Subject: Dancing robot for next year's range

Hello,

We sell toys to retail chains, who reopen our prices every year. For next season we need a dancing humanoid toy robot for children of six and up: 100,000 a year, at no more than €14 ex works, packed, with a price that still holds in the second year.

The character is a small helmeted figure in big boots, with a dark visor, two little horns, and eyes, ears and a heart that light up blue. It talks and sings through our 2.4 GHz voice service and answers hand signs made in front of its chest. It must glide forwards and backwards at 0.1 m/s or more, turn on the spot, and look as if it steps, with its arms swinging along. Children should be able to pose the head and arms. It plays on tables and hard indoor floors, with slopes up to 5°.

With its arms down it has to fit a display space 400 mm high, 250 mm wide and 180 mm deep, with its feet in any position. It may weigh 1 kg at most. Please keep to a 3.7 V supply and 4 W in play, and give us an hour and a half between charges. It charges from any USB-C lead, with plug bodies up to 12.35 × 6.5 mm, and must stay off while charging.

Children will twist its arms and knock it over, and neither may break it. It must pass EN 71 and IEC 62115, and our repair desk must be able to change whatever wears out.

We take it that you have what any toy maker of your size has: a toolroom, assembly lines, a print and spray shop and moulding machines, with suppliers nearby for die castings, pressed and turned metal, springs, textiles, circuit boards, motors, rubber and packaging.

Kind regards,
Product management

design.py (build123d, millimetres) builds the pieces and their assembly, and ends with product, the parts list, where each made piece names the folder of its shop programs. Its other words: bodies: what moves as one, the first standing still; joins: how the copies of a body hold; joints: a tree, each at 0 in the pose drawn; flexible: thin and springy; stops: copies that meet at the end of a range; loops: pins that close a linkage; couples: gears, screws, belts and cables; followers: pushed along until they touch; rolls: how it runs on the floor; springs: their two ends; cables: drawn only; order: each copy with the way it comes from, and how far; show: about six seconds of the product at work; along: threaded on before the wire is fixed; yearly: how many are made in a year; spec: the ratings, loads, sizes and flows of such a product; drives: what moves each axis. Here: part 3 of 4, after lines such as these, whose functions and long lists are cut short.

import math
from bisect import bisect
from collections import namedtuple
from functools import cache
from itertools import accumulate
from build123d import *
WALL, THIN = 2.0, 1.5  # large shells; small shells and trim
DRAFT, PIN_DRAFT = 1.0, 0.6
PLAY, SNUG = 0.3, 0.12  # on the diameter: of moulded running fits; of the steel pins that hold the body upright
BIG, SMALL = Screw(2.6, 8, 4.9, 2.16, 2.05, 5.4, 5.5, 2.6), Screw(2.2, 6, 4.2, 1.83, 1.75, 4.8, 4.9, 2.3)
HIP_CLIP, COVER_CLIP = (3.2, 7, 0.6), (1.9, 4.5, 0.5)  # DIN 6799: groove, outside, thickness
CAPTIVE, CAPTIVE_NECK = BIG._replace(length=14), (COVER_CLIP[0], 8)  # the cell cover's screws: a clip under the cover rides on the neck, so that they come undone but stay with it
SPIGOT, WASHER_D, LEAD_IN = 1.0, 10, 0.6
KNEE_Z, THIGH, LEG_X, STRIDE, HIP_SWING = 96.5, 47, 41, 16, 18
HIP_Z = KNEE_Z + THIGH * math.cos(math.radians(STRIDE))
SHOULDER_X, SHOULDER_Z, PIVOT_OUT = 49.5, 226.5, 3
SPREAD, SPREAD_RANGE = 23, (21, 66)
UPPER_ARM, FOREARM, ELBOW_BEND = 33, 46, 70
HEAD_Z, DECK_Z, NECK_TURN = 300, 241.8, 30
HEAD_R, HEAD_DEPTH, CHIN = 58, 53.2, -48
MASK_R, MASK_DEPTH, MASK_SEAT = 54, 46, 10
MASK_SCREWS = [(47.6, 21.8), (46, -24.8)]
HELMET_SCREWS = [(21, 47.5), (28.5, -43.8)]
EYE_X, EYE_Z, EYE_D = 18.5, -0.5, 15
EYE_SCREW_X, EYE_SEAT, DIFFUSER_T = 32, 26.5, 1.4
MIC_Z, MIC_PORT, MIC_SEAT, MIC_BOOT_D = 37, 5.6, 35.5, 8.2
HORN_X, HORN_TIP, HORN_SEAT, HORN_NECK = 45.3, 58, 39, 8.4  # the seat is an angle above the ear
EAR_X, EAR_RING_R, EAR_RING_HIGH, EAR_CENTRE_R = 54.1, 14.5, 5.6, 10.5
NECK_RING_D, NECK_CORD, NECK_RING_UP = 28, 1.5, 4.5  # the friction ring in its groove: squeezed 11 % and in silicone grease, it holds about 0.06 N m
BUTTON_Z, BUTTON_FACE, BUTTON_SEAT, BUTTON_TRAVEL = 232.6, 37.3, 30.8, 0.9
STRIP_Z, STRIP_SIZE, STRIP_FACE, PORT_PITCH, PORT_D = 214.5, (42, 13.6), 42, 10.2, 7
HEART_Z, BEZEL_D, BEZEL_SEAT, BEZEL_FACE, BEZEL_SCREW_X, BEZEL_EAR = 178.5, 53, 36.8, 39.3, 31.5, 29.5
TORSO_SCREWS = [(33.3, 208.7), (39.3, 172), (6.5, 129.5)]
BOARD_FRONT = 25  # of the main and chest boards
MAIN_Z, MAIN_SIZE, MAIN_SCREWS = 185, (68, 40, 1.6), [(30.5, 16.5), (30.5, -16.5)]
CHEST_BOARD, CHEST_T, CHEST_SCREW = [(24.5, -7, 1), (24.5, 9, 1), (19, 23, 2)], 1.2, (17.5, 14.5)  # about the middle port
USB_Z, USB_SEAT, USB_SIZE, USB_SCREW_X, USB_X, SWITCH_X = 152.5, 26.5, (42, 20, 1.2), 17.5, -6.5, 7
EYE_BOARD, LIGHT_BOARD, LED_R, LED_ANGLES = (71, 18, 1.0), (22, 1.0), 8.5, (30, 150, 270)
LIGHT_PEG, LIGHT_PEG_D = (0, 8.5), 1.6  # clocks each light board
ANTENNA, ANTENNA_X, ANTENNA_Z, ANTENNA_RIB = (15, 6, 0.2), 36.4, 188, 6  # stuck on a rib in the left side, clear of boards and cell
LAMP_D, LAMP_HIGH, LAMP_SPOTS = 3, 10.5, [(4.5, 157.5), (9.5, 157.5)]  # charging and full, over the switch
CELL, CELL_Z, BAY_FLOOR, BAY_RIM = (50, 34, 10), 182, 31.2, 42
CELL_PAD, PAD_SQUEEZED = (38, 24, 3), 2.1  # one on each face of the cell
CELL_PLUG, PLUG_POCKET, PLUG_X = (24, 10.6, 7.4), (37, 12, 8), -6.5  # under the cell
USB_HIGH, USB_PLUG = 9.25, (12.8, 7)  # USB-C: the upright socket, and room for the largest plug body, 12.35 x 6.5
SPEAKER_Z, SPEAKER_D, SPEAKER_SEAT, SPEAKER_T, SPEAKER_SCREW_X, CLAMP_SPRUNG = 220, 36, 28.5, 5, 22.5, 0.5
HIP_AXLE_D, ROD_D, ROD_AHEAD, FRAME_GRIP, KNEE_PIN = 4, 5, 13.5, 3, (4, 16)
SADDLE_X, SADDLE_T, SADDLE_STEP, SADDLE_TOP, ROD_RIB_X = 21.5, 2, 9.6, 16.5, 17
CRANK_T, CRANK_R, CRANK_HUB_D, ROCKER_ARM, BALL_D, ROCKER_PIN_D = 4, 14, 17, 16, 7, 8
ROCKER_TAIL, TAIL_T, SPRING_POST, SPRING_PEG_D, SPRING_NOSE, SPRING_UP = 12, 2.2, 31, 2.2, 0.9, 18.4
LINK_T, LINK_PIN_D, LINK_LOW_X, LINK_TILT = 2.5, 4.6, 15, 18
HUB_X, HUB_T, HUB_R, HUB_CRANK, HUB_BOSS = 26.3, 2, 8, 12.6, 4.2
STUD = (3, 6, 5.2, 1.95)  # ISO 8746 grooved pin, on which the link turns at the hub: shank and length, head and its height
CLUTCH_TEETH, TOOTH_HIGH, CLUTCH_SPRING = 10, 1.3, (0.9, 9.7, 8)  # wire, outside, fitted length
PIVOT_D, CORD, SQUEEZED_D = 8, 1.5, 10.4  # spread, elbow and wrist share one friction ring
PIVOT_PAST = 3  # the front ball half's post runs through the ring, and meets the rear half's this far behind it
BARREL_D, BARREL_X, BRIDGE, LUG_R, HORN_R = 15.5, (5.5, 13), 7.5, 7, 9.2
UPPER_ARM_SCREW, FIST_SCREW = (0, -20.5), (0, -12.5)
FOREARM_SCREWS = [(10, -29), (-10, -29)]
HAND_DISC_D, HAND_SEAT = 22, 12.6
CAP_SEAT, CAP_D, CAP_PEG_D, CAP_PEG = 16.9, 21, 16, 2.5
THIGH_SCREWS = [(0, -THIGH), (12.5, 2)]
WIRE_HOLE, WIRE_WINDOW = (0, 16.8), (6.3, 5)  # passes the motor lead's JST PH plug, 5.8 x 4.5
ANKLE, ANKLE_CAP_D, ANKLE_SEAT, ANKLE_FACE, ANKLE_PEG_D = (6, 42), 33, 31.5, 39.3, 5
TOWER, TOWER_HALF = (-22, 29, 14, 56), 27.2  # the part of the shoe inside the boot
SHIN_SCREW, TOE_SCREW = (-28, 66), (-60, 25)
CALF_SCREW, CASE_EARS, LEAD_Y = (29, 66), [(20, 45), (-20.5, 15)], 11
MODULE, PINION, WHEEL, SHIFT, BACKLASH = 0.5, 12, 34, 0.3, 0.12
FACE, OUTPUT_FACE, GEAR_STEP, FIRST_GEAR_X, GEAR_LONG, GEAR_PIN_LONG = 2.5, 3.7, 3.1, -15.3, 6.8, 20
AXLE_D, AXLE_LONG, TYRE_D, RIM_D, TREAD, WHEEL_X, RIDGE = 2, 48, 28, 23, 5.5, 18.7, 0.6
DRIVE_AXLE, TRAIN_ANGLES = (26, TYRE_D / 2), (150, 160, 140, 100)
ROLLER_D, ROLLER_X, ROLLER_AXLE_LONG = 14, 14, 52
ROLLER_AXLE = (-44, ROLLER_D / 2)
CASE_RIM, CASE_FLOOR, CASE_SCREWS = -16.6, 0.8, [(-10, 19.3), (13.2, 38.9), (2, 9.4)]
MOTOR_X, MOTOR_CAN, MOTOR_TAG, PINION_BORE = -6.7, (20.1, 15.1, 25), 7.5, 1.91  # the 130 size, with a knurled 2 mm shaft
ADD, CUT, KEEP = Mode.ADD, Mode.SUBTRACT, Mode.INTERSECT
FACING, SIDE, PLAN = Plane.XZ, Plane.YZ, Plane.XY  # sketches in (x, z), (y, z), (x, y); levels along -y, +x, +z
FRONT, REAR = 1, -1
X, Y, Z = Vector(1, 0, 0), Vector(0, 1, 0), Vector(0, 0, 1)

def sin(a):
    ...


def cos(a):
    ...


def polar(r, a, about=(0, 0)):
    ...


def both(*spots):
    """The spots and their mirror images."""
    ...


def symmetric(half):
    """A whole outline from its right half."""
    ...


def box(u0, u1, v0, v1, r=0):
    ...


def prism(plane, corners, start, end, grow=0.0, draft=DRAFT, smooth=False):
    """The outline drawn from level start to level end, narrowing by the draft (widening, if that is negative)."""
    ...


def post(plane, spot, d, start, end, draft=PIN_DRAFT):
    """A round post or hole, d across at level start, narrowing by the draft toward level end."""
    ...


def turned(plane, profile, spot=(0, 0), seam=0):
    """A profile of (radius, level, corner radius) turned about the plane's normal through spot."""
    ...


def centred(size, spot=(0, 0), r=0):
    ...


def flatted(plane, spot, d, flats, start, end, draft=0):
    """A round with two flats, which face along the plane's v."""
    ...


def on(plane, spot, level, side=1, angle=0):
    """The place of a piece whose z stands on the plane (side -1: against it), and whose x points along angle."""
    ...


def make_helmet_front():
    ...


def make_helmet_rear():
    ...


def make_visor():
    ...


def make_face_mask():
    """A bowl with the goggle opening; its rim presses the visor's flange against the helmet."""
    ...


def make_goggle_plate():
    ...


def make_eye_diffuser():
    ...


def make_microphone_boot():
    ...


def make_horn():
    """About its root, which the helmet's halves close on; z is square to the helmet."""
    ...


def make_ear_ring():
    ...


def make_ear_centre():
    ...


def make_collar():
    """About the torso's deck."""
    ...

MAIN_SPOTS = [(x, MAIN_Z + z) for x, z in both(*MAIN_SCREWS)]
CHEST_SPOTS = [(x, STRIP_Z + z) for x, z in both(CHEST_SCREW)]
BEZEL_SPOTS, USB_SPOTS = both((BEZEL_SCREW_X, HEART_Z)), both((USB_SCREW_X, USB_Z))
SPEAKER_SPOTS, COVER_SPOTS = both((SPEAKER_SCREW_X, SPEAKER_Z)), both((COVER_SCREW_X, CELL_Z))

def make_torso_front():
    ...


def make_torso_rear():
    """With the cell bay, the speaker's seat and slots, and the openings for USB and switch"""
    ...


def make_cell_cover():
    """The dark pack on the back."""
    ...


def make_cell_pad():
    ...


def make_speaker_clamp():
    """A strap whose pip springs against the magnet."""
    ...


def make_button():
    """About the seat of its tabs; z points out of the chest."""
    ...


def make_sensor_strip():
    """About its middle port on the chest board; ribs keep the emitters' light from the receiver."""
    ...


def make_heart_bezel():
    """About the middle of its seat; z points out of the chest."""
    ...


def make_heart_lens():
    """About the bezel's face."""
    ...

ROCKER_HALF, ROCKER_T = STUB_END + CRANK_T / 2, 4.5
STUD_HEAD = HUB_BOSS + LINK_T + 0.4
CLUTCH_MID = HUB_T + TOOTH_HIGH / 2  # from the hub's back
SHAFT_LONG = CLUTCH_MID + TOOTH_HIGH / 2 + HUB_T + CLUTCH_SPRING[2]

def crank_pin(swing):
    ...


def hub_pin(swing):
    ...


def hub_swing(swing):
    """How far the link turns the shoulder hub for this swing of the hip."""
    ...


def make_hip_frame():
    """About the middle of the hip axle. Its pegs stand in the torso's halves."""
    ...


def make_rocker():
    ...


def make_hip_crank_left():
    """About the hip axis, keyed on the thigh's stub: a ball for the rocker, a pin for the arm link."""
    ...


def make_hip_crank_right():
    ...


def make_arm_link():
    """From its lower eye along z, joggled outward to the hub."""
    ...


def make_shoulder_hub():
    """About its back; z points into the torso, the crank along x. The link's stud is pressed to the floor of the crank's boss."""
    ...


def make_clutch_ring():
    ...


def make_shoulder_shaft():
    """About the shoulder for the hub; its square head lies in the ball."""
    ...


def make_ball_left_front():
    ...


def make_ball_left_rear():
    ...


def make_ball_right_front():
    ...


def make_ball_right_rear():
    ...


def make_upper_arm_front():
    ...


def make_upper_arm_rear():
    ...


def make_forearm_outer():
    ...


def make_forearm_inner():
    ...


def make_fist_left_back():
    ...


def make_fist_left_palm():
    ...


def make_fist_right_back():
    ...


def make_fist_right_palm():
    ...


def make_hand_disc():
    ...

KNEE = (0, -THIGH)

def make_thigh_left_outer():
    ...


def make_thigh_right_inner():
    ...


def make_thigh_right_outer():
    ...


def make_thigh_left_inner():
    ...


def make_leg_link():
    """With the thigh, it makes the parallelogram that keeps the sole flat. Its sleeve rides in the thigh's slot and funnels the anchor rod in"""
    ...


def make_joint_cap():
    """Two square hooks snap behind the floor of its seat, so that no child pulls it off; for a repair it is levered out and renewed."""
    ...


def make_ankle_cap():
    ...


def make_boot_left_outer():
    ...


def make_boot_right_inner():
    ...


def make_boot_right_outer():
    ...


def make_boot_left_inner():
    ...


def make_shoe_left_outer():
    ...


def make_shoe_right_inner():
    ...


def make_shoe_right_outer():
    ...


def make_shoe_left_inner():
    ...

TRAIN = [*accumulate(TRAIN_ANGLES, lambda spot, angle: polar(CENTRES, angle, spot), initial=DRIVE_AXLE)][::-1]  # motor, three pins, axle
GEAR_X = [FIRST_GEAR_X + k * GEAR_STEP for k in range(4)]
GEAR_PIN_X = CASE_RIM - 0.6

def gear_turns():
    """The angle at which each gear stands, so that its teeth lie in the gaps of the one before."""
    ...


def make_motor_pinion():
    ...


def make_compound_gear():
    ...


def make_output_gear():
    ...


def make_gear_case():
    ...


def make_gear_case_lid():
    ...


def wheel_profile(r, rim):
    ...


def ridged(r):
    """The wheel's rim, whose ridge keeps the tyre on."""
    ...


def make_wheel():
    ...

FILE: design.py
def make_roller():
    with BuildPart() as roller:
        add(turned(PLAN, wheel_profile(ROLLER_D / 2, [(ROLLER_D / 2 + 0.03, 0, 0.4), (ROLLER_D / 2 - 0.03, TREAD, 0.4)])))
    return roller.part


def make_tyre():
    with BuildPart() as tyre:
        add(turned(PLAN, [(TYRE_D / 2, 0, 0.5), (TYRE_D / 2 - 0.06, TREAD, 0.5), *ridged(RIM_D / 2 - 0.3)[::-1]]))  # stretches 3 % over the rim
    return tyre.part


def rod(d, long, grooves=()):
    """A steel rod about its middle, along z."""
    with BuildPart() as steel:
        Cylinder(d / 2, long)
        chamfer(steel.edges().filter_by(GeomType.CIRCLE), ROD_CHAMFER)
        for z in grooves:
            add(turned(PLAN, box(CLIP_GROOVE[0] / 2, d, z - CLIP_GROOVE[1] / 2, z + CLIP_GROOVE[1] / 2)), mode=CUT)  # for E-clips DIN 6799 3.2
    return steel.part


ROD_CHAMFER, CLIP_GROOVE, CLIP_X = 0.3, (3.2, 0.7), LEG_X + CAP_SEAT - CAP_PEG + 0.4
HIP_AXLE_LONG, ROD_LONG = 2 * (CLIP_X + 2), 2 * (LEG_X + 6)


def make_wheel_axle():
    return rod(AXLE_D, AXLE_LONG)


def make_roller_axle():
    """Knurled under the rollers only: its plain ends run in the shoe."""
    return rod(AXLE_D, ROLLER_AXLE_LONG)


def make_hip_axle():
    return rod(HIP_AXLE_D, HIP_AXLE_LONG, (CLIP_X, -CLIP_X))


def make_anchor_rod():
    return rod(ROD_D, ROD_LONG)


# ---------------------------------------------------------------- boards
# Keyed sockets on the back of the main board: pins, x, z
SOCKETS = {"left motor": (2, 22, 169.5), "right motor": (2, -22, 169.5), "speaker": (2, 29.5, 192), "heart": (2, -29.5, 192), "cell": (3, -10, 169.5), "usb": (5, 8, 169.5), "head": (6, -19, 200.5), "chest": (6, 19, 200.5)}
PH, XH, ZH = (2, 1.9, 4.5, 7.5), (2.5, 2.4, 5.75, 9.8), (1.5, 1.5, 3.5, 5.6)  # JST series: pitch, length beyond the pins, depth, height with the plug
SERIES = {name: PH for name in SOCKETS} | {"cell": XH, "heart": ZH, "head": ZH}  # no lead that carries a supply fits another's socket
KEY_UP = BUTTON_Z - STRIP_Z
MODULE_UP, ANTENNA_SOCKET = 9.4, (-6, 7.1, 2)  # the voice module over the main board's middle; its U.FL socket: across, up and high
# Where the leads are soldered into the small boards; on the round one, as radius and angle
HEAD_PADS, EAR_PADS, MIC_PADS, CHEST_PADS, USB_PADS, LIGHT_PADS = (0, -4.5), (8, 0), (0, 4.5), (0, 9.3), (8, -10), (7.5, 210)


def board(corners, thick, holes, screw=SMALL):
    with BuildPart() as bare:
        add(prism(PLAN, corners, 0, thick, draft=0))
        add([post(PLAN, spot, screw.d + 0.2, -1, 3, 0) for spot in holes], mode=CUT)
    return bare.part


def make_main_board():
    return board(centred(MAIN_SIZE[:2], r=2), MAIN_SIZE[2], both(*MAIN_SCREWS))


def make_chest_board():
    return board(symmetric(CHEST_BOARD), CHEST_T, both(CHEST_SCREW))


def make_usb_board():
    return board(centred(USB_SIZE[:2], (0, -3.5), 1.5), USB_SIZE[2], both((USB_SCREW_X, 0)))


def make_eye_board():
    return board(centred(EYE_BOARD[:2], r=6), EYE_BOARD[2], both((EYE_SCREW_X, 0)), BIG)


def make_light_board():
    with BuildPart() as bare:
        Cylinder(LIGHT_BOARD[0] / 2, LIGHT_BOARD[1], align=(Align.CENTER, Align.CENTER, Align.MIN))
        Hole(SMALL.d / 2 + 0.1)
        with Locations(LIGHT_PEG):
            Hole(LIGHT_PEG_D / 2 + 0.1)
    return bare.part


# ---------------------------------------------------------------- springs and bought parts
ROCKER_BALL = (ROCKER_HALF, -ROCKER_ARM * sin(STRIDE))
ROCKER_TURN = math.degrees(math.atan2(*ROCKER_BALL[::-1]))
ROCKER_PEG = polar(ROCKER_TAIL, ROCKER_TURN - 90)
SPRING_EYE = SPRING_PEG_D / 2 + 0.1
CENTRING_SPRING = (0.5, 4.2, math.dist(ROCKER_PEG, (0, -SPRING_POST)) - 2 * SPRING_EYE)  # wire, outside, fitted length


def coil(wire, outside, long):
    with BuildPart() as spring:
        add(turned(PLAN, box(outside / 2 - wire, outside / 2, 0, long)))
    return spring.part


def make_clutch_spring():
    return coil(*CLUTCH_SPRING)


def make_centring_spring():
    return coil(*CENTRING_SPRING)


def revolved(profile):
    with BuildPart() as part:
        add(turned(PLAN, profile))
    return part.part


def tapping_screw(size, washer=0, neck=None):
    r, head = size.d / 2, size.head / 2
    shank = [(r, -neck[1]), (neck[0] / 2, -neck[1]), (neck[0] / 2, 0)] if neck else [(r, 0)]
    collar = [(washer / 2, 0), (washer / 2, 0.6), (head, 0.6)] if washer else [(head, 0)]
    with BuildPart() as screw:
        add(turned(PLAN, [(0, -size.length), (0.25, -size.length), (r, 0.8 * size.d - size.length), *shank, *collar, (head, size.high * 0.55), (head * 0.66, size.high), (0, size.high)]))
        add([prism(PLAN, centred(slot), size.high - 1, size.high + 1, draft=0) for slot in ((0.5, size.d), (size.d, 0.5))], mode=CUT)
    return screw.part


def o_ring(bore, cord):
    return Solid.make_torus((bore + cord) / 2, cord / 2)


def e_clip(groove, outside, thick):
    with BuildPart() as clip:
        add(turned(PLAN, box(groove / 2, outside / 2, 0, thick)))
        add(prism(PLAN, centred((outside, 0.85 * groove), (outside / 2, 0)), -1, 1, draft=0), mode=CUT)
    return clip.part


def grooved_pin(d, long, head, high):
    return revolved([(0, -long), (0.4 * d, -long), (d / 2, 0.2 * d - long), (d / 2, 0), (head / 2, 0), (head / 2, 0.3 * high), (0.3 * head, high), (0, high)])


def dowel(d, long):
    return revolved([(0, 0), (0.4 * d, 0), (d / 2, d / 10), (d / 2, long - d / 10), (0.4 * d, long), (0, long)])


def blocks(*parts):
    """A bought part as a stack of (width, depth, from, to); depth 0 is a round one."""
    with BuildPart() as part:
        add([prism(PLAN, centred((w, d), r=min(w, d) / 8), a, b, draft=0) if d else post(PLAN, (0, 0), w, a, b, 0) for w, d, a, b in parts])
    return part.part


def motor_can():
    across, flats, long = MOTOR_CAN
    with BuildPart() as can:
        add([flatted(PLAN, (0, 0), across, flats, -long, 0), post(PLAN, (0, 0), 10, -long - 2, 0, 0), post(PLAN, (0, 0), 6, 0, 1.6, 0)])
        add([prism(PLAN, centred((0.4, 1.6), spot), -long - 2.5, -long, draft=0) for spot in both((MOTOR_TAG, 0))])  # tags
        add(post(PLAN, (0, 0), AXLE_D + 0.1, -long, 2, 0), mode=CUT)
    return can.part


def motor_capacitor():
    """With its two leads, which reach the motor's tags."""
    back = -MOTOR_CAN[2] - 2
    return blocks((5, 0, back - 2, back), (2 * MOTOR_TAG - 0.4, 0.5, back - 0.5, back))


def key_body():
    with BuildPart() as key:
        add(blocks((6, 6, 0, 3.5)))
        add(post(PLAN, (0, 0), 3.6, 2.5 - BUTTON_TRAVEL, 4, 0), mode=CUT)
    return key.part


def usb_socket():
    """USB-C receptacle, upright: mouth 8.34 x 2.56."""
    with BuildPart() as socket:
        add(prism(PLAN, centred((8.94, 3.16), r=1.5), 0, USB_HIGH, draft=0))
        add(prism(PLAN, centred((8.34, 2.56), r=1.2), 3, 10, draft=0), mode=CUT)
        add(prism(PLAN, centred((6.7, 0.7)), 2, 7.5, draft=0))
    return socket.part


def cable_tie(across):
    """Drawn tight round a row of wires, and cut off. Too big for their hole, it takes the pull off the solder."""
    with BuildPart() as tie:
        with BuildSketch():
            SlotOverall(across + 2, 3.4)
            with Locations((0, 3.2)):
                RectangleRounded(4.5, 4, 0.6)
            SlotOverall(across, 1.4, mode=CUT)
        extrude(amount=2.5)
    return tie.part


def plug_socket(name):
    pins, (pitch, ends, deep, high) = SOCKETS[name][0], SERIES[name]
    return blocks((pitch * pins + ends, deep, 0, high - 1.5), (pitch * pins + ends - 0.1, deep - 1.3, high - 1.5, high))


# ---------------------------------------------------------------- where everything stands; s is 1 on the left, -1 on the right
SIDES = (1, -1)
HEAD, HIPS = Pos(0, 0, HEAD_Z), Pos(0, 0, HIP_Z)
ROCKER = Pos(0, 0, HIP_Z + ROCKER_ARM) * Rot(0, 0, ROCKER_TURN)
BUTTON_AT, HEART_AT = on(FACING, (0, BUTTON_Z), BUTTON_SEAT), on(FACING, (0, HEART_Z), BEZEL_SEAT)
CHEST_AT, EYES_AT, USB_AT = on(FACING, (0, STRIP_Z), BOARD_FRONT), HEAD * on(FACING, (0, EYE_Z), EYE_SEAT - DIFFUSER_T - EYE_BOARD[2]), on(FACING, (0, USB_Z), USB_SIZE[2] - USB_SEAT, REAR)
MAIN_AT, CELL_AT = on(FACING, (0, MAIN_Z), BOARD_FRONT, REAR), on(FACING, (0, CELL_Z), -BAY_FLOOR - PAD_SQUEEZED, REAR)
KEY_HIGH = BUTTON_SEAT - 1.2 - BOARD_FRONT  # 5 when free: the button rests on the first 0.4 of the key's 1.3, and it closes at 1.0
HEART_BOARD = -THIN - LIGHT_BOARD[1]
SPRING_Z = HIP_Z + SPRING_UP
SPRING_ENDS = (Vector(0, -SPRING_POST, SPRING_Z), Vector(*ROCKER_PEG, SPRING_Z))
SPRING_WAY = (SPRING_ENDS[1] - SPRING_ENDS[0]).normalized()
ANTENNA_AT = Pos(ANTENNA_X, -ANTENNA_RIB, ANTENNA_Z) * Rot(0, 0, -PIN_DRAFT) * on(SIDE, (-ANTENNA[1] / 2 - 1, 0), 0, -1, 90)


def hip(s):
    return HIPS * Rot(s * STRIDE, 0, 0)


def thigh(s):
    return Pos(s * LEG_X, 0, 0) * hip(s)


def boot(s):
    return Pos(s * LEG_X, s * THIGH * sin(STRIDE), 0)


def arm_link(s):
    low, high = crank_pin(s * STRIDE), hub_pin(hub_swing(s * STRIDE))
    return Pos(s * LINK_LOW_X, *low) * Rot(math.degrees(math.atan2(low[0] - high[0], high[1] - low[1])), 0, 0) * Rot(0, 0, 90 - 90 * s)


def hub(s):
    return on(SIDE, (0, SHOULDER_Z), s * HUB_X, -s, 180 + LINK_TILT + hub_swing(s * STRIDE))


def arm_swing(s):
    return hub_swing(s * STRIDE) + s * 180 / CLUTCH_TEETH


def shoulder(s):
    return Pos(s * SHOULDER_X, 0, SHOULDER_Z) * Rot(arm_swing(s), 0, 0)


def shaft(s):
    return on(SIDE, (0, SHOULDER_Z), s * HUB_X, -s, 180 + arm_swing(s))


def clutch_ring(s):
    return shaft(s) * Pos(0, 0, 2 * CLUTCH_MID) * Rot(180, 0, 0)


def upper_arm(s):
    return shoulder(s) * Pos(s * PIVOT_OUT, 0, 0) * Rot(0, -s * SPREAD, 0)


def elbow(s):
    return upper_arm(s) * Pos(0, 0, -UPPER_ARM)


def forearm(s):
    return elbow(s) * Rot(0, 0, 90 - 90 * s)


def wrist(s):
    return elbow(s) * Pos(0, 0, -FOREARM)


def ear(s):
    return HEAD * on(SIDE, (0, 0), s * EAR_X, s, 90)


def motor(s):
    return boot(s) * on(SIDE, TRAIN[0], MOTOR_X, -1)


def socket(name):
    return on(FACING, SOCKETS[name][1:], BOARD_FRONT - MAIN_SIZE[2], REAR)


def screws(frame, plane, spots, level, side):
    """The places of screws whose heads lie on that side of the level."""
    return [frame * on(plane, spot, level, side) for spot in spots]


def at(place, *point):
    return list((place * Pos(*point)).position)


def along(place, *way):
    return list(Vector(at(place, *way)) - place.position)


if __name__ == "__main__":
    big, small, washered = tapping_screw(BIG), tapping_screw(SMALL), tapping_screw(SMALL, WASHER_D)
    light_board, friction_ring, cap, turns, here = make_light_board(), o_ring(PIVOT_D, CORD), make_joint_cap(), gear_turns(), Pos()
    lamp = revolved([(0, 0), (2, 0), (2, 5.5), (LAMP_D / 2, 5.5), (LAMP_D / 2, LAMP_HIGH, 1.4), (0, LAMP_HIGH)])
    copies = lambda piece, places: [place * piece for place in places]
    assembly = Compound(children=[
        HEAD * make_helmet_front(),  # Helmet front-1
        HEAD * make_helmet_rear(),  # Helmet rear-1
        HEAD * make_visor(),  # Visor-1
        HEAD * make_face_mask(),  # Face mask-1
        HEAD * make_goggle_plate(),  # Goggle plate-1
        HEAD * make_eye_diffuser(),  # Eye diffuser-1
        EYES_AT * make_eye_board(),  # Eye board-1
        HEAD * on(FACING, (0, MIC_Z), MIC_SEAT, -1) * make_microphone_boot(),  # Microphone boot-1
        HEAD * on(FACING, (0, MIC_Z), MIC_SEAT - 1.2, -1) * blocks((6, 0, 0, 2.7)),  # Microphone-1

        *copies(make_horn(), (HEAD * Rot(0, 0, 90 - 90 * s) * Rot(0, 90 - HORN_SEAT, 0) * Pos(0, 0, HEAD_R) for s in SIDES)),  # Horn
        *copies(make_ear_ring(), map(ear, SIDES)),  # Ear ring
        *copies(make_ear_centre(), (ear(s) * Pos(0, 0, EAR_RING_HIGH) for s in SIDES)),  # Ear centre
        *copies(light_board, [*(ear(s) * Pos(0, 0, -LIGHT_BOARD[1]) for s in SIDES), HEART_AT * Pos(0, 0, HEART_BOARD)]),  # Light board
        *copies(small, [*(ear(s) * on(PLAN, (0, 0), -LIGHT_BOARD[1], -1) for s in SIDES), HEART_AT * on(PLAN, (0, 0), HEART_BOARD, -1)]),  # Light screw
        *copies(big, screws(HEAD, FACING, both((EYE_SCREW_X, EYE_Z)), EYE_SEAT - DIFFUSER_T - EYE_BOARD[2], REAR)),  # Eye screw
        *copies(small, screws(HEAD, FACING, both(*MASK_SCREWS), MASK_SEAT - THIN, REAR)),  # Mask screw
        *copies(big, screws(HEAD, FACING, both(*HELMET_SCREWS), -BIG.seat, REAR)),  # Helmet screw
        HEAD * Pos(0, 0, CHIN + WALL + 0.15) * cable_tie(6.4),  # Neck tie-1
        Pos(0, 0, DECK_Z) * make_collar(),  # Collar-1
        Pos(0, 0, DECK_Z + NECK_RING_UP) * o_ring(NECK_RING_D, NECK_CORD),  # Neck ring-1
        here * make_torso_front(),  # Torso front-1
        here * make_torso_rear(),  # Torso rear-1
        *copies(big, screws(here, FACING, both(*TORSO_SCREWS), -BIG.seat, REAR)),  # Torso screw
        BUTTON_AT * make_button(),  # Button-1
        CHEST_AT * make_sensor_strip(),  # Sensor strip-1
        HEART_AT * make_heart_bezel(),  # Heart bezel-1
        HEART_AT * Pos(0, 0, BEZEL_FACE - BEZEL_SEAT) * make_heart_lens(),  # Heart lens-1
        *copies(small, screws(here, FACING, BEZEL_SPOTS, BEZEL_EAR - THIN, REAR)),  # Bezel screw
        CHEST_AT * Pos(0, 0, -CHEST_T) * make_chest_board(),  # Chest board-1
        *copies(revolved([(0, 0), (3.4, 0), (3.4, 8), (2.5, 8), (2.5, 13.5, 2.4), (0, 13.5)]), (CHEST_AT * Pos(s * PORT_PITCH, 0) for s in SIDES)),  # IR emitter
        CHEST_AT * blocks((6.8, 6.8, 0, 11.5), (4.4, 0, 11.5, 13.5)),  # IR receiver-1
        CHEST_AT * Pos(0, KEY_UP) * key_body(),  # Key-1
        CHEST_AT * Pos(0, KEY_UP) * blocks((3.5, 0, 2.5, KEY_HIGH)),  # Key plunger-1
        *copies(small, screws(here, FACING, CHEST_SPOTS, BOARD_FRONT - CHEST_T, REAR)),  # Chest screw
        MAIN_AT * make_main_board(),  # Main board-1
        *copies(plug_socket("speaker"), map(socket, ("left motor", "right motor", "speaker"))),  # Two-pin socket
        socket("cell") * plug_socket("cell"),  # Three-pin socket-1
        socket("usb") * plug_socket("usb"),  # Five-pin socket-1
        socket("chest") * plug_socket("chest"),  # Six-pin socket-1
        socket("heart") * plug_socket("heart"),  # Heart socket-1
        socket("head") * plug_socket("head"),  # Head socket-1
        *copies(small, screws(here, FACING, MAIN_SPOTS, BOARD_FRONT - MAIN_SIZE[2], REAR)),  # Main screw
        ANTENNA_AT * blocks((*ANTENNA[:2], 0, ANTENNA[2])),  # Antenna-1
        USB_AT * make_usb_board(),  # USB board-1
        on(FACING, (USB_X, USB_Z), -USB_SEAT, REAR) * usb_socket(),  # USB socket-1
        on(FACING, (SWITCH_X, USB_Z), -USB_SEAT, REAR) * blocks((8.6, 4.3, 0, 4), (2, 2, 4, 11.5)),  # Power switch-1
        on(FACING, LAMP_SPOTS[0], -USB_SEAT, REAR) * lamp,  # Charging lamp-1
        on(FACING, LAMP_SPOTS[1], -USB_SEAT, REAR) * lamp,  # Full lamp-1
        *copies(small, screws(here, FACING, USB_SPOTS, USB_SIZE[2] - USB_SEAT, FRONT)),  # USB screw
        on(FACING, (0, SPEAKER_Z), -SPEAKER_SEAT) * revolved([(0, 0.9), (14, 0), (SPEAKER_D / 2, 0), (SPEAKER_D / 2, 2), (9, 3), (9, SPEAKER_T), (0, SPEAKER_T)]),  # Speaker-1
        on(FACING, (0, SPEAKER_Z), SPEAKER_T - SPEAKER_SEAT) * make_speaker_clamp(),  # Speaker clamp-1
        *copies(small, screws(here, FACING, SPEAKER_SPOTS, SPEAKER_T + THIN - SPEAKER_SEAT, FRONT)),  # Speaker screw
        CELL_AT * blocks((*CELL[:2], 0, CELL[2])),  # Cell-1
        *copies(make_cell_pad(), (CELL_AT * Pos(0, 0, level) for level in (CELL[2], -CELL_PAD[2]))),  # Cell pad
        on(FACING, (PLUG_X, CELL_Z), PLUG_POCKET[2] - BAY_FLOOR, REAR) * blocks((*CELL_PLUG[:2], 0, CELL_PLUG[2])),  # Cell plug-1
        here * make_cell_cover(),  # Cell cover-1
        *copies(tapping_screw(CAPTIVE, neck=CAPTIVE_NECK), screws(here, FACING, COVER_SPOTS, -BAY_RIM - THIN, REAR)),  # Cover screw
        *copies(e_clip(*COVER_CLIP), (on(FACING, spot, -BAY_RIM, FRONT, 90) for spot in COVER_SPOTS)),  # Cover clip
        HIPS * make_hip_frame(),  # Hip frame-1
        on(SIDE, (0, HIP_Z), 0) * make_hip_axle(),  # Hip axle-1
        on(SIDE, (-ROD_AHEAD, HIP_Z), 0) * make_anchor_rod(),  # Anchor rod-1
        *copies(e_clip(*HIP_CLIP), (on(SIDE, (0, HIP_Z), s * CLIP_X - 0.3, 1, 270) for s in SIDES)),  # Hip clip
        ROCKER * make_rocker(),  # Rocker-1
        ROCKER * Pos(0, 0, ROCKER_T / 2 + PLAY) * washered,  # Rocker screw-1
        Location(Plane(SPRING_ENDS[0] + SPRING_WAY * SPRING_EYE, z_dir=SPRING_WAY)) * make_centring_spring(),  # Centring spring-1
        hip(1) * make_hip_crank_left(),  # Hip crank left-1
        hip(-1) * make_hip_crank_right(),  # Hip crank right-1
        *copies(make_arm_link(), map(arm_link, SIDES)),  # Arm link
        *copies(washered, (on(SIDE, crank_pin(s * STRIDE), s * (LINK_LOW_X + LINK_T + 0.2), s) for s in SIDES)),  # Link screw
        *copies(make_shoulder_hub(), map(hub, SIDES)),  # Shoulder hub
        *copies(grooved_pin(*STUD), (hub(s) * Pos(HUB_CRANK, 0, STUD_HEAD) for s in SIDES)),  # Link stud
        *copies(make_shoulder_shaft(), map(shaft, SIDES)),  # Shoulder shaft
        *copies(make_clutch_ring(), map(clutch_ring, SIDES)),  # Clutch ring
        *copies(make_clutch_spring(), (shaft(s) * Pos(0, 0, 2 * CLUTCH_MID) for s in SIDES)),  # Clutch spring
        *copies(washered, (shaft(s) * Pos(0, 0, SHAFT_LONG) for s in SIDES)),  # Clutch screw
        shoulder(1) * make_ball_left_front(),  # Ball left front-1
        shoulder(1) * make_ball_left_rear(),  # Ball left rear-1
        shoulder(-1) * make_ball_right_front(),  # Ball right front-1
        shoulder(-1) * make_ball_right_rear(),  # Ball right rear-1
        *copies(small, (shoulder(s) * on(FACING, (s * PIVOT_OUT, 0), -PIVOT_PAST - SMALL.seat, REAR) for s in SIDES)),  # Ball screw
        *copies(make_upper_arm_front(), map(upper_arm, SIDES)),  # Upper arm front
        *copies(make_upper_arm_rear(), map(upper_arm, SIDES)),  # Upper arm rear
        *copies(small, (upper_arm(s) * on(FACING, UPPER_ARM_SCREW, -SMALL.seat, REAR) for s in SIDES)),  # Upper arm screw
        *copies(friction_ring, (upper_arm(s) * on(FACING, (0, 0), 0) for s in SIDES)),  # Spread ring
        *copies(friction_ring, (elbow(s) * on(SIDE, (0, 0), k * (BARREL_X[0] + 3)) for s in SIDES for k in SIDES)),  # Elbow ring
        *copies(friction_ring, (wrist(s) * Pos(0, 0, 5.1) for s in SIDES)),  # Wrist ring
        *copies(make_forearm_outer(), map(forearm, SIDES)),  # Forearm outer
        *copies(make_forearm_inner(), map(forearm, SIDES)),  # Forearm inner
        *copies(small, (place for s in SIDES for place in screws(forearm(s), SIDE, FOREARM_SCREWS, -SMALL.seat, -1))),  # Forearm screw
        wrist(1) * make_fist_left_back(),  # Fist left back-1
        wrist(1) * make_fist_left_palm(),  # Fist left palm-1
        wrist(-1) * make_fist_right_back(),  # Fist right back-1
        wrist(-1) * make_fist_right_palm(),  # Fist right palm-1
        *copies(small, (wrist(s) * on(SIDE, FIST_SCREW, -s * SMALL.seat, -s) for s in SIDES)),  # Fist screw
        *copies(make_hand_disc(), (wrist(s) * on(SIDE, FIST_SCREW, s * HAND_SEAT, s) for s in SIDES)),  # Hand disc
        thigh(1) * make_thigh_left_outer(),  # Thigh left outer-1
        thigh(1) * make_thigh_left_inner(),  # Thigh left inner-1
        thigh(-1) * make_thigh_right_outer(),  # Thigh right outer-1
        thigh(-1) * make_thigh_right_inner(),  # Thigh right inner-1
        *copies(big, (place for s in SIDES for place in screws(thigh(s), SIDE, THIGH_SCREWS, -s * BIG.seat, -s))),  # Thigh screw
        *copies(cap, (thigh(s) * on(SIDE, spot, k * s * CAP_SEAT, k * s) for s in SIDES for spot, k in (((0, 0), 1), (KNEE, 1), (KNEE, -1)))),  # Joint cap
        *copies(make_leg_link(), (Pos(0, -ROD_AHEAD) * thigh(s) * Rot(0, 0, 90 + 90 * s) for s in SIDES)),  # Leg link
        *copies(dowel(*KNEE_PIN), (boot(s) * on(SIDE, (-ROD_AHEAD, KNEE_Z), -KNEE_PIN[1] / 2) for s in SIDES)),  # Link pin
        boot(1) * make_boot_left_outer(),  # Boot left outer-1
        boot(1) * make_boot_left_inner(),  # Boot left inner-1
        boot(-1) * make_boot_right_outer(),  # Boot right outer-1
        boot(-1) * make_boot_right_inner(),  # Boot right inner-1
        *copies(big, (place for s in SIDES for place in screws(boot(s), SIDE, (SHIN_SCREW, CALF_SCREW), -s * BIG.seat, -s))),  # Boot screw
        *copies(make_ankle_cap(), (boot(s) * on(SIDE, ANKLE, k * s * ANKLE_SEAT, k * s) for s in SIDES for k in SIDES)),  # Ankle cap
        boot(1) * make_shoe_left_outer(),  # Shoe left outer-1
        boot(1) * make_shoe_left_inner(),  # Shoe left inner-1
        boot(-1) * make_shoe_right_outer(),  # Shoe right outer-1
        boot(-1) * make_shoe_right_inner(),  # Shoe right inner-1
        *copies(big, (place for s in SIDES for place in screws(boot(s), SIDE, (TOE_SCREW, *CASE_EARS), -s * BIG.seat, -s))),  # Shoe screw
        *copies(make_gear_case(), map(boot, SIDES)),  # Gear case
        *copies(make_gear_case_lid(), map(boot, SIDES)),  # Gear case lid
        *copies(small, (place for s in SIDES for place in screws(boot(s), SIDE, CASE_SCREWS, CASE_RIM - THIN, -1))),  # Case screw
        *copies(motor_can(), map(motor, SIDES)),  # Motor
        *copies(blocks((AXLE_D, 0, 1 - MOTOR_CAN[2], 9.5)), map(motor, SIDES)),  # Motor shaft
        *copies(motor_capacitor(), map(motor, SIDES)),  # Motor capacitor
        *copies(cable_tie(2.6), (boot(s) * Pos(0, LEAD_Y, TOWER[3] - 4.9) for s in SIDES)),  # Boot tie
        *copies(make_motor_pinion(), (boot(s) * on(SIDE, TRAIN[0], FIRST_GEAR_X - 0.6) for s in SIDES)),  # Motor pinion
        *copies(dowel(AXLE_D, GEAR_PIN_LONG), (boot(s) * on(SIDE, pin, GEAR_PIN_X) for s in SIDES for pin in TRAIN[1:4])),  # Gear pin
        *copies(make_compound_gear(), (boot(s) * on(SIDE, TRAIN[k + 1], GEAR_X[k], 1, turns[k + 1]) for s in SIDES for k in range(3))),  # Compound gear
        *copies(make_output_gear(), (boot(s) * on(SIDE, DRIVE_AXLE, GEAR_X[3], 1, turns[4]) for s in SIDES)),  # Output gear
        *copies(make_wheel_axle(), (boot(s) * on(SIDE, DRIVE_AXLE, 0) for s in SIDES)),  # Wheel axle
        *copies(make_roller_axle(), (boot(s) * on(SIDE, ROLLER_AXLE, 0) for s in SIDES)),  # Roller axle
        *copies(make_wheel(), (boot(s) * on(SIDE, DRIVE_AXLE, k * WHEEL_X, k) for s in SIDES for k in SIDES)),  # Wheel
        *copies(make_tyre(), (boot(s) * on(SIDE, DRIVE_AXLE, k * WHEEL_X, k) for s in SIDES for k in SIDES)),  # Tyre
        *copies(make_roller(), (boot(s) * on(SIDE, ROLLER_AXLE, k * ROLLER_X, k) for s in SIDES for k in SIDES)),  # Roller
    ])


# ---------------------------------------------------------------- the product
WHITE, DARK, SILVER, BLUE, NATURAL = "#ececee plastic", "#3e3f42 plastic", "#b4b4bc paint", "#6fc1e4 plastic", "#e9e6dc plastic"
POM = "acetal (POM)"
HANDS, SIX_CORES = ("left", "right"), ("red", "black", "blue", "green", "yellow", "white")
BALL_PATH = Vector(math.hypot(*ROCKER_BALL) - ROCKER_HALF, 0, ROCKER_ARM * (cos(STRIDE) - 1)).normalized()  # a crank's ball runs outward and down in the rocker's fork


def made(material, finish, *names):
    return {name: {"folder": name.lower().replace(" ", "_"), "material": material, "finish": finish} for name in names}


def bought(what, *names, **more):
    return {name: {"bought": what, **more} for name in names}


def halves(name, *which):
    return [f"{name} {hand} {half}" for hand in HANDS for half in which]


def each(name, first, count):
    return [f"{name}-{k}" for k in range(first, first + count)]


def put(names, way=None, travel=30, **more):
    return {"put": [names] if isinstance(names, str) else names, **({"from": list(way), "travel": travel} if way else {}), **more}


def group(name, *steps):
    return {"group": name, "steps": list(steps)}


def hinge(name, fixed, moving, place, axis, **more):
    return {"name": name, "type": "hinge", "on": fixed, "moves": moving, "at": list(place), "axis": list(axis), **more}


def stop(joint, value, *between):
    return {"joint": joint, "at": value, "between": list(between)}


def lead(d, colour, *points):
    return {"d": d, "finish": f"{colour} plastic", "through": [[body, list(spot), list(Vector(way).normalized())] for body, spot, way in points]}


def harness(d, colours, *points):
    """Wires side by side; each point ends in the step from one wire to the next."""
    return [lead(d, colour, *((body, Vector(spot) + step * (k - (len(colours) - 1) / 2), way) for body, spot, way, step in points)) for k, colour in enumerate(colours)]


def plug(name):
    """Where the wires leave their plug on the main board."""
    return "torso", Vector(at(socket(name), 0, 0, SERIES[name][3])), Y, X * SERIES[name][0]


def cell_plug(end, way):
    return "torso", (PLUG_X + end * CELL_PLUG[0] / 2, BAY_FLOOR - PLUG_POCKET[2] + CELL_PLUG[2] / 2, CELL_Z), way, Z * 2.5


def light_pads(body, back):
    return body, at(back, *polar(*LIGHT_PADS)), along(back, *Z), Vector(along(back, *polar(2, LIGHT_PADS[1] + 90)))


def limb(s):
    """Bodies, joints, joins, wires and steps of one side's leg and arm."""
    n, hand, out = (3 - s) // 2, HANDS[s < 0], X * s
    one = lambda *names: [f"{name}-{n}" for name in names]
    own = lambda name, count: each(name, count * (n - 1) + 1, count)
    pair = lambda name, *which: [f"{name} {hand} {half}-1" for half in which]
    b = lambda name: f"{hand} {name}"
    thighs, boots, shoes, balls, fists = pair("Thigh", "outer", "inner"), pair("Boot", "outer", "inner"), pair("Shoe", "outer", "inner"), pair("Ball", "front", "rear"), pair("Fist", "back", "palm")
    uppers, forearms, crank, roller_axle = one("Upper arm front", "Upper arm rear"), one("Forearm outer", "Forearm inner"), f"Hip crank {hand}-1", f"Roller axle-{n}"
    caps, ankles, gears, wheels, tyres, rollers = own("Joint cap", 3), own("Ankle cap", 2), own("Compound gear", 3), own("Wheel", 2), own("Tyre", 2), own("Roller", 2)
    axle, output, pinion, link, stud, ring, hub_copy, shaft_copy = one("Wheel axle", "Output gear", "Motor pinion", "Arm link", "Link stud", "Clutch ring", "Shoulder hub", "Shoulder shaft")
    shafts = [b("motor"), b("gear 1"), b("gear 2"), b("gear 3"), b("wheels")]
    arm_x, arm_y, arm_z = (Vector(along(upper_arm(s), *way)) for way in (X, Y, Z))
    in_boot, in_thigh = lambda *p: at(boot(s), *p), lambda x, y, z: at(thigh(s), s * x, y, z)
    bodies = {
        b("thigh"): [*thighs, crank, *caps, *own("Thigh screw", 2), *one("Link screw")],
        b("leg link"): one("Leg link"),
        b("boot"): [*boots, *shoes, *ankles, *own("Boot screw", 2), *own("Shoe screw", 3), *own("Case screw", 3), *own("Gear pin", 3), *one("Link pin", "Gear case", "Gear case lid", "Motor", "Motor capacitor", "Boot tie")],
        **dict(zip(shafts, [[pinion, *one("Motor shaft")], *([gear] for gear in gears), [axle, output, *wheels, *tyres]])),
        b("rollers"): [roller_axle, *rollers],
        b("arm link"): [link],
        b("hub"): [hub_copy, stud],
        b("shoulder"): [*balls, shaft_copy, *one("Ball screw", "Clutch screw", "Clutch spring", "Spread ring")],
        b("clutch ring"): [ring],
        b("upper arm"): [*uppers, *one("Upper arm screw")],
        b("forearm"): [*forearms, *own("Forearm screw", 2), *own("Elbow ring", 2)],
        b("fist"): [*fists, *one("Fist screw", "Hand disc", "Wrist ring")],
    }
    swing, spread = [-HIP_SWING - s * STRIDE, HIP_SWING - s * STRIDE], [v - SPREAD for v in SPREAD_RANGE]
    joints = [
        *[hinge(b("hip"), *("torso", b("thigh"))[::s], in_thigh(0, 0, 0), out, range=swing), hinge(b("knee"), *(b("thigh"), b("boot"))[::s], in_boot(0, 0, KNEE_Z), out)][::s],
        hinge(b("leg link"), "torso", b("leg link"), (s * LEG_X, -ROD_AHEAD, HIP_Z), X),
        *(hinge(name, b("boot"), name, in_boot(0, *spot), X) for name, spot in zip([*shafts, b("rollers")], [*TRAIN, ROLLER_AXLE])),
        hinge(b("arm link"), b("thigh"), b("arm link"), arm_link(s).position, X),
        hinge(b("shoulder"), "torso", b("hub"), hub(s).position, X),
        hinge(b("clutch"), b("hub"), b("shoulder"), hub(s).position, -X, holds_by=[ring, hub_copy], after={b("spread"): 15}),
        {"name": b("clutch lift"), "type": "slide", "on": b("shoulder"), "moves": b("clutch ring"), "at": at(clutch_ring(s), 0, 0, 0), "axis": list(-out), "range": [0, TOOTH_HIGH + 0.2]},
        hinge(b("spread"), b("shoulder"), b("upper arm"), upper_arm(s).position, arm_y * -s, range=spread, holds_by=[f"Spread ring-{n}", uppers[0]]),
        hinge(b("elbow"), b("upper arm"), b("forearm"), elbow(s).position, -arm_x, range=[0, ELBOW_BEND], holds_by=[own("Elbow ring", 2)[0], uppers[0]]),
        hinge(b("wrist"), b("forearm"), b("fist"), wrist(s).position, arm_z * s, range=[-90, 90], holds_by=[f"Wrist ring-{n}", forearms[0]]),
    ]
    stops = [*(stop(b("hip"), v, thighs[1], half) for v, half in zip(swing, ("Torso rear-1", "Torso front-1"))), *(stop(b("spread"), v, uppers[0], balls[0]) for v in spread), stop(b("elbow"), 0, forearms[0], uppers[1]), stop(b("elbow"), ELBOW_BEND, forearms[0], uppers[0]), *(stop(b("wrist"), v, fists[1], forearms[0]) for v in (-90, 90))]
    loops = [
        {"between": [b("leg link"), b("boot")], "at": in_boot(0, -ROD_AHEAD, KNEE_Z), "axis": list(X)},
        {"between": ["rocker", b("thigh")], "type": "slot", "at": at(hip(s), s * ROCKER_HALF, 0, ROCKER_ARM), "axis": along(ROCKER, s * BALL_PATH.Z, 0, -BALL_PATH.X), "along": along(ROCKER, s * BALL_PATH.X, 0, BALL_PATH.Z)},
        {"between": [b("arm link"), b("hub")], "at": at(hub(s), HUB_CRANK, 0, (HUB_BOSS + STUD_HEAD) / 2), "axis": list(X)},
    ]
    train = [pinion, *gears, output]
    couples = [{"follows": shafts[k], "drive": shafts[k + 1], "ratio": -WHEEL / PINION, "between": train[k:k + 2]} for k in range(4)]
    pressed = [(pinion, f"Motor shaft-{n}"), (output, axle), (stud, hub_copy), *((wheel, axle) for wheel in wheels), *zip(tyres, wheels), *((roller, roller_axle) for roller in rollers)]
    cemented = [*zip(ankles, boots), (f"Hand disc-{n}", fists[0])]
    joins = [*([*two, "press"] for two in pressed), *([*two, "glue"] for two in cemented), *([*two, "snap"] for two in zip(caps, (thighs[0], *thighs))), [*one("Motor capacitor", "Motor"), "solder"]]
    wires = [lead(1.1, colour,
        (b("boot"), in_boot(MOTOR_X + MOTOR_CAN[2] + 2.5, TRAIN[0][0] + MOTOR_TAG * k, TRAIN[0][1]), (0.3, 1, 0.6 - 0.6 * k)), (b("boot"), in_boot(21.5, 7, 48.3 - 1.2 * k), (-0.4, 1, 0)), (b("boot"), in_boot(11, LEAD_Y + k, 46.5), -X),
        *((b("boot"), in_boot(0.6 * k, LEAD_Y, z), Z) for z in (TOWER[3] - 5, TOWER[3] + 1)), (b("boot"), in_boot(k, LEAD_Y, KNEE_Z - 10), Z), (b("boot"), in_boot(k, 6, KNEE_Z + 12), (0, -0.2, 1)),
        (b("thigh"), in_thigh(k * s - 4, 6.1, 0), along(thigh(s), *Z)), *((b("thigh"), in_thigh(x, WIRE_HOLE[0] + 0.7 * k, WIRE_HOLE[1]), -out) for x in (-11, SADDLE_X - LEG_X)),
        ("torso", (s * 18 + k, -6, HIP_Z + 25), (s * 0.5, -1, 1)), ("torso", plug(b("motor"))[1] + X * k, -Y)) for k, colour in ((1, "red"), (-1, "black"))]
    steps = [
        group(b("motor unit"), put(one("Motor", "Motor shaft")), put(pinion, -X, 8), put(one("Motor capacitor"), X, 5)),
        group(b("drive axle"), put(axle), put(output, -X)),
        *(group(b(f"wheel {k}"), put(wheel), put(tyre, X, 8)) for k, (wheel, tyre) in enumerate(zip(wheels, tyres), 1)),
        group(b("drive"), put(one("Gear case")), put(own("Gear pin", 3), -X, 24), put("@" + b("motor unit"), -X, 45), put("@" + b("drive axle"), -X, 45), *(put(gear, -X, 18) for gear in gears[::-1]), put(one("Gear case lid"), -X, 20), put(own("Case screw", 3), -X, 10), put("@" + b("wheel 1"), X, 10), put("@" + b("wheel 2"), -X, 10)),
        group(b("roller set"), put(roller_axle), put(rollers[0], X, 12), put(rollers[1], -X, 12)),
        group(b("shoe"), put(shoes[0]), put("@" + b("drive"), -out, 35), put("@" + b("roller set"), -out), put(one("Boot tie"), -out), put(shoes[1], -out, 35), put(own("Shoe screw", 3), -out, 40)),
        group(b("foot"), put(boots[0]), put("@" + b("shoe"), -out, 45), put(one("Link pin"), -out, 12), put(one("Leg link"), -out, 14), put(boots[1], -out, 45), put(own("Boot screw", 2), -out, 40), put(ankles[0], out, 12), put(ankles[1], -out, 12)),
        group(b("crank"), put(crank), put(link, out, 6), put(one("Link screw"), out, 10)),
        group(b("leg"), put("@" + b("foot")), put(thighs[0], out, 35), put(thighs[1], -out, 35), put(own("Thigh screw", 2), -out, 25), put(caps[1], out, 8), put(caps[2], -out, 8), put("@" + b("crank"), -out, 12)),
        group(b("hand"), put(fists[0]), put(fists[1], arm_x * -s, 10), put(one("Fist screw"), arm_x * -s, 20), put(one("Hand disc"), arm_x * s, 6), put(one("Wrist ring"), arm_z, 5)),
        group(b("lower arm"), put(forearms[0]), put("@" + b("hand"), arm_x * -s, 20), put(forearms[1], arm_x * -s, 20), put(own("Forearm screw", 2), arm_x * -s, 20), put(own("Elbow ring", 2)[0], arm_x, 6), put(own("Elbow ring", 2)[1], -arm_x, 6)),
        group(b("bare arm"), put(uppers[0]), put("@" + b("lower arm"), arm_y, 25), put(one("Spread ring"), arm_y, 5), put(uppers[1], arm_y, 20), put(one("Upper arm screw"), arm_y, 15)),
        group(b("arm"), put(balls[0]), put("@" + b("bare arm"), arm_y, 20), put(shaft_copy, arm_y, 12), put(balls[1], arm_y, 15), put(one("Ball screw"), arm_y, 22), *(put(name, -out, 16) for name in (hub_copy, ring, *one("Clutch spring", "Clutch screw")))),
    ]
    return {
        "bodies": list(bodies.items()), "joints": joints, "stops": stops, "loops": loops, "couples": couples, "joins": joins, "cables": wires, "order": steps,
        "hips": [put("@" + b("leg"), out, 60), put(one("Hip clip"), path=[[0, 0, 4], [s * 8, 0, 0]]), put(caps[0], out, 8)],
        # Each arm is laid in its bearings by itself, and then pinned to its link from the middle of the torso
        "arms": [put("@" + b("arm"), Y, 60), put(stud, path=[list(-out * 7), [0, 0, -15], [0, 60, 0]])],
        "followers": [{"joint": b("clutch lift"), "between": [ring, hub_copy], "toward": -1}],
        "springs": [{"copy": f"Clutch spring-{n}", "from": [b("clutch ring"), at(clutch_ring(s), 0, 0, 0)], "to": [b("shoulder"), at(shaft(s), 0, 0, SHAFT_LONG)]}],
        "wheels": [*([b("wheels"), tyre] for tyre in tyres), *([b("rollers"), roller] for roller in rollers)],
        # 130 motor at 3.7 V: 1 mN m at 0.45 A and, behind its driver, 6,800 rpm; 1.45 mN m at the driver's limit of 0.6 A. Four stages pass on 60 % of it
        "drives": [{"joint": b("wheels"), "by": one("Motor", "Motor shaft"), "rated": 0.037, "peak": 0.055, "speed": 630, "brake": False}],
    }


LIMBS = [limb(s) for s in SIDES[::-1]]


def limbs(key):
    return [item for side in LIMBS for item in side[key]]


def light_unit(name, k, seat, lens, way):
    return group(name, put(seat), put(lens, way, 12), put(f"Light board-{k}", -way, 5), put(f"Light screw-{k}", -way, 10))


SOCKET_COPIES = [*each("Two-pin socket", 1, 3), "Three-pin socket-1", "Five-pin socket-1", "Six-pin socket-1", "Heart socket-1", "Head socket-1"]
CHEST_PARTS, USB_PARTS = [*each("IR emitter", 1, 2), "IR receiver-1"], ["USB socket-1", "Power switch-1", "Charging lamp-1", "Full lamp-1"]

product = {
    "name": "Dancing robot",
    "yearly": 100000,
    "pieces": {
        **made("ABS", WHITE, "Helmet front", "Helmet rear", "Torso front", "Torso rear", "Upper arm front", "Upper arm rear", *halves("Fist", "back", "palm"), *halves("Boot", "outer", "inner")),
        **made("ABS", DARK, "Forearm outer", "Forearm inner", "Cell cover", *halves("Ball", "front", "rear"), *halves("Thigh", "outer", "inner"), *halves("Shoe", "outer", "inner")),
        **made("ABS", SILVER, "Ear centre", "Collar", "Button", "Sensor strip", "Heart bezel", "Hand disc", "Joint cap", "Ankle cap"),
        **made("ABS", BLUE, "Ear ring", "Heart lens"),
        **made("ABS", "#5c5d60 plastic", "Face mask"),
        **made("ABS", "#222326 plastic", "Goggle plate", "Wheel", "Hip frame"),
        "Speaker clamp": {"folder": "speaker_clamp", "material": "ABS", "finish": "#222326 plastic", "flexible": True},
        **made(POM, "#222326 plastic", "Gear case", "Gear case lid"),
        **made("PC", "#55585c clear", "Visor"),
        **made("PC", "#2f86b8 plastic", "Eye diffuser"),
        **made("TPE", DARK, "Horn"),
        **made("TPE", "#39424f rubber", "Tyre"),
        **made("silicone", "black rubber", "Microphone boot"),
        **made("foam", "black foam", "Cell pad"),
        **made(POM, NATURAL, "Rocker", "Arm link", "Leg link", "Clutch ring", "Motor pinion", "Compound gear", "Output gear", "Roller"),
        **made("PA6", NATURAL, "Hip crank left", "Hip crank right", "Shoulder shaft", "Shoulder hub"),
        **made("cold-heading steel C10C", "nickel", "Wheel axle", "Roller axle"),
        **made("bolt steel 23MnB4", "nickel", "Hip axle", "Anchor rod"),
        **made("stainless steel 304", "stainless steel", "Clutch spring", "Centring spring"),
        **made("FR4", "green", "Main board", "USB board", "Eye board", "Light board"),
        **made("FR4", "black", "Chest board"),
        **bought(f"TAPPING {BIG.d}x{BIG.length}", "Eye screw", "Helmet screw", "Torso screw", "Thigh screw", "Boot screw", "Shoe screw"),
        **bought(f"TAPPING {SMALL.d}x{SMALL.length}", "Light screw", "Mask screw", "Bezel screw", "Chest screw", "Main screw", "USB screw", "Speaker screw", "Ball screw", "Upper arm screw", "Forearm screw", "Fist screw", "Case screw"),
        **bought(f"washer-head tapping screw {SMALL.d}x{SMALL.length}, washer {WASHER_D}", "Rocker screw", "Link screw", "Clutch screw", material="steel", finish="zinc steel", threads=[{"male": True, "d": SMALL.d, "pitch": -1, "from": [0, 0, 0], "to": [0, 0, -SMALL.length]}]),
        **bought("captive tapping screw {}x{}, necked to {} over {}".format(*CAPTIVE[:2], *CAPTIVE_NECK), "Cover screw", material="steel", finish="zinc steel", threads=[{"male": True, "d": CAPTIVE.d, "pitch": -1, "from": [0, 0, -CAPTIVE_NECK[1]], "to": [0, 0, -CAPTIVE.length]}]),
        **bought(f"ORING {PIVOT_D}x{CORD}", "Spread ring", "Elbow ring", "Wrist ring"),
        **bought(f"ORING {NECK_RING_D}x{NECK_CORD}", "Neck ring"),
        **bought(f"DIN6799 {HIP_CLIP[0]}", "Hip clip"),
        **bought(f"DIN6799 {COVER_CLIP[0]}", "Cover clip"),
        **bought("ISO 8746 grooved pin with round head {}x{}".format(*STUD), "Link stud", material="steel", finish="zinc steel"),
        **bought("nylon cable tie 2.5 x 80", "Neck tie", "Boot tie", material="plastic", finish=NATURAL, grams=0.1),
        **bought(f"ISO2338 {AXLE_D}x{GEAR_PIN_LONG}", "Gear pin"),
        **bought("ISO2338 {}x{}".format(*KNEE_PIN), "Link pin"),
        **bought("brushed DC motor, 130 size, 3.7 V 1 W, knurled shaft", "Motor", material="steel", finish="zinc steel", grams=16),
        **bought("brushed DC motor, 130 size, 3.7 V 1 W, knurled shaft", "Motor shaft", material="steel", finish="steel"),
        **bought("ceramic disc capacitor 100 nF 50 V", "Motor capacitor", material="ceramic", finish="orange plastic", grams=0.2),
        **bought("lithium polymer cell 103450, 3.7 V 1800 mAh, with protection circuit and thermistor", "Cell", material="plastic", finish="aluminium", grams=35),
        **bought("speaker 36 mm, 8 ohm 1.5 W", "Speaker", material="steel", finish="zinc steel", grams=9),
        **bought("electret microphone 6 x 2.7", "Microphone", material="aluminium", finish="aluminium", grams=0.3),
        **bought("infrared LED 5 mm 940 nm on spacer", "IR emitter", material="plastic", finish="black plastic", grams=0.5),
        **bought("infrared receiver 38 kHz in holder", "IR receiver", material="plastic", finish="black plastic", grams=0.7),
        **bought("long-travel tactile switch 6 x 6 x 5, travel 1.3 mm, with its own return spring", "Key", "Key plunger", material="plastic", finish="black plastic", grams=0.15),
        **bought("slide switch SPDT 12 V 0.1 A, upright", "Power switch", material="plastic", finish="black plastic", grams=0.6),
        **bought("red LED 3 mm on spacer", "Charging lamp", material="plastic", finish="red plastic", grams=0.2),
        **bought("green LED 3 mm on spacer", "Full lamp", material="plastic", finish="green plastic", grams=0.2),
        **bought("self-adhesive flexible antenna 2.4 GHz, 15 x 6, with U.FL lead", "Antenna", material="plastic", finish="black plastic"),
        **bought("USB-C receptacle, upright, 5 V 3 A", "USB socket", material="stainless steel", finish="stainless steel", grams=0.8),
        **{f"{word}-pin socket": {"bought": f"JST PH socket with plug, {pins} pins, 2 A", "material": "plastic", "finish": "white plastic", "grams": 0.15 * pins} for word, pins in (("Two", 2), ("Five", 5), ("Six", 6))},
        **{f"{word} socket": {"bought": f"JST ZH socket with plug, {pins} pins, 1 A", "material": "plastic", "finish": "white plastic", "grams": 0.08 * pins} for word, pins in (("Heart", 2), ("Head", 6))},
        **bought("JST SM wire-to-wire plug and socket, 3 pins, 3 A", "Cell plug", material="plastic", finish="black plastic", grams=1.2),
        **bought("JST XH socket with plug, 3 pins, 3 A", "Three-pin socket", material="plastic", finish="white plastic", grams=0.7),
    },
    "bodies": {
        "right boot": [],
        "torso": [
            *(f"{name}-1" for name in ("Torso front", "Torso rear", "Collar", "Sensor strip", "Heart bezel", "Heart lens", "Chest board", "Key", "Main board", "Antenna", "USB board", "Speaker", "Speaker clamp", "Cell", "Cell plug", "Cell cover", "Hip frame", "Hip axle", "Anchor rod", "Rocker screw", "Centring spring")),
            *(copy for name in ("Bezel screw", "Chest screw", "USB screw", "Speaker screw", "Cover screw", "Cover clip", "Cell pad", "Hip clip") for copy in each(name, 1, 2)),
            *each("Torso screw", 1, 6), *each("Main screw", 1, 4), "Light board-3", "Light screw-3", *SOCKET_COPIES, *CHEST_PARTS, *USB_PARTS,
        ],
        "head": [*(f"{name}-1" for name in ("Helmet front", "Helmet rear", "Visor", "Face mask", "Goggle plate", "Eye diffuser", "Eye board", "Microphone boot", "Microphone", "Neck tie", "Neck ring")), *(copy for name in ("Horn", "Ear ring", "Ear centre", "Light board", "Light screw", "Eye screw") for copy in each(name, 1, 2)), *each("Mask screw", 1, 4), *each("Helmet screw", 1, 4)],
        "button": ["Button-1"],
        "key": ["Key plunger-1"],
        "rocker": ["Rocker-1"],
        **dict(limbs("bodies")),
    },
    "joins": [
        ["Goggle plate-1", "Face mask-1", "glue"], ["Microphone boot-1", "Helmet front-1", "press"], ["Microphone-1", "Microphone boot-1", "press"],
        ["Hip axle-1", "Hip frame-1", "press"], ["Anchor rod-1", "Hip frame-1", "press"], ["Cell pad-1", "Cell cover-1", "glue"], ["Cell pad-2", "Cell-1", "glue"], ["Antenna-1", "Torso front-1", "glue"],
        *([part, "Main board-1", "solder"] for part in SOCKET_COPIES), *([part, "Chest board-1", "solder"] for part in [*CHEST_PARTS, "Key-1"]), *([part, "USB board-1", "solder"] for part in USB_PARTS),
        *limbs("joins"),
    ],

    "joints": [
        *limbs("joints"),
        hinge("neck", "torso", "head", (0, 0, DECK_Z), Z, range=[-NECK_TURN, NECK_TURN], holds_by=["Neck ring-1", "Collar-1"]),
        *({"name": name, "type": "slide", "on": "torso", "moves": name, "at": list(BUTTON_AT.position), "axis": list(Y), "range": [0, BUTTON_TRAVEL]} for name in ("button", "key")),
        hinge("rocker", "torso", "rocker", ROCKER.position, Z),
    ],
    "stops": [*(stop("neck", s * NECK_TURN, "Helmet rear-1", "Torso rear-1") for s in SIDES), stop("button", 0, "Button-1", "Torso front-1"), stop("key", BUTTON_TRAVEL, "Key plunger-1", "Key-1"), *limbs("stops")],
    "loops": limbs("loops"),
    "couples": limbs("couples"),
    "followers": [{"joint": "key", "between": ["Key plunger-1", "Button-1"], "toward": -1}, *limbs("followers")],
    "springs": [{"copy": "Centring spring-1", "from": ["torso", list(SPRING_ENDS[0] + SPRING_WAY * SPRING_EYE)], "to": ["rocker", list(SPRING_ENDS[1] - SPRING_WAY * SPRING_EYE)]}, *limbs("springs")],
    "drives": limbs("drives"),
    "rolls": {"along": list(-Y), "wheels": limbs("wheels")},
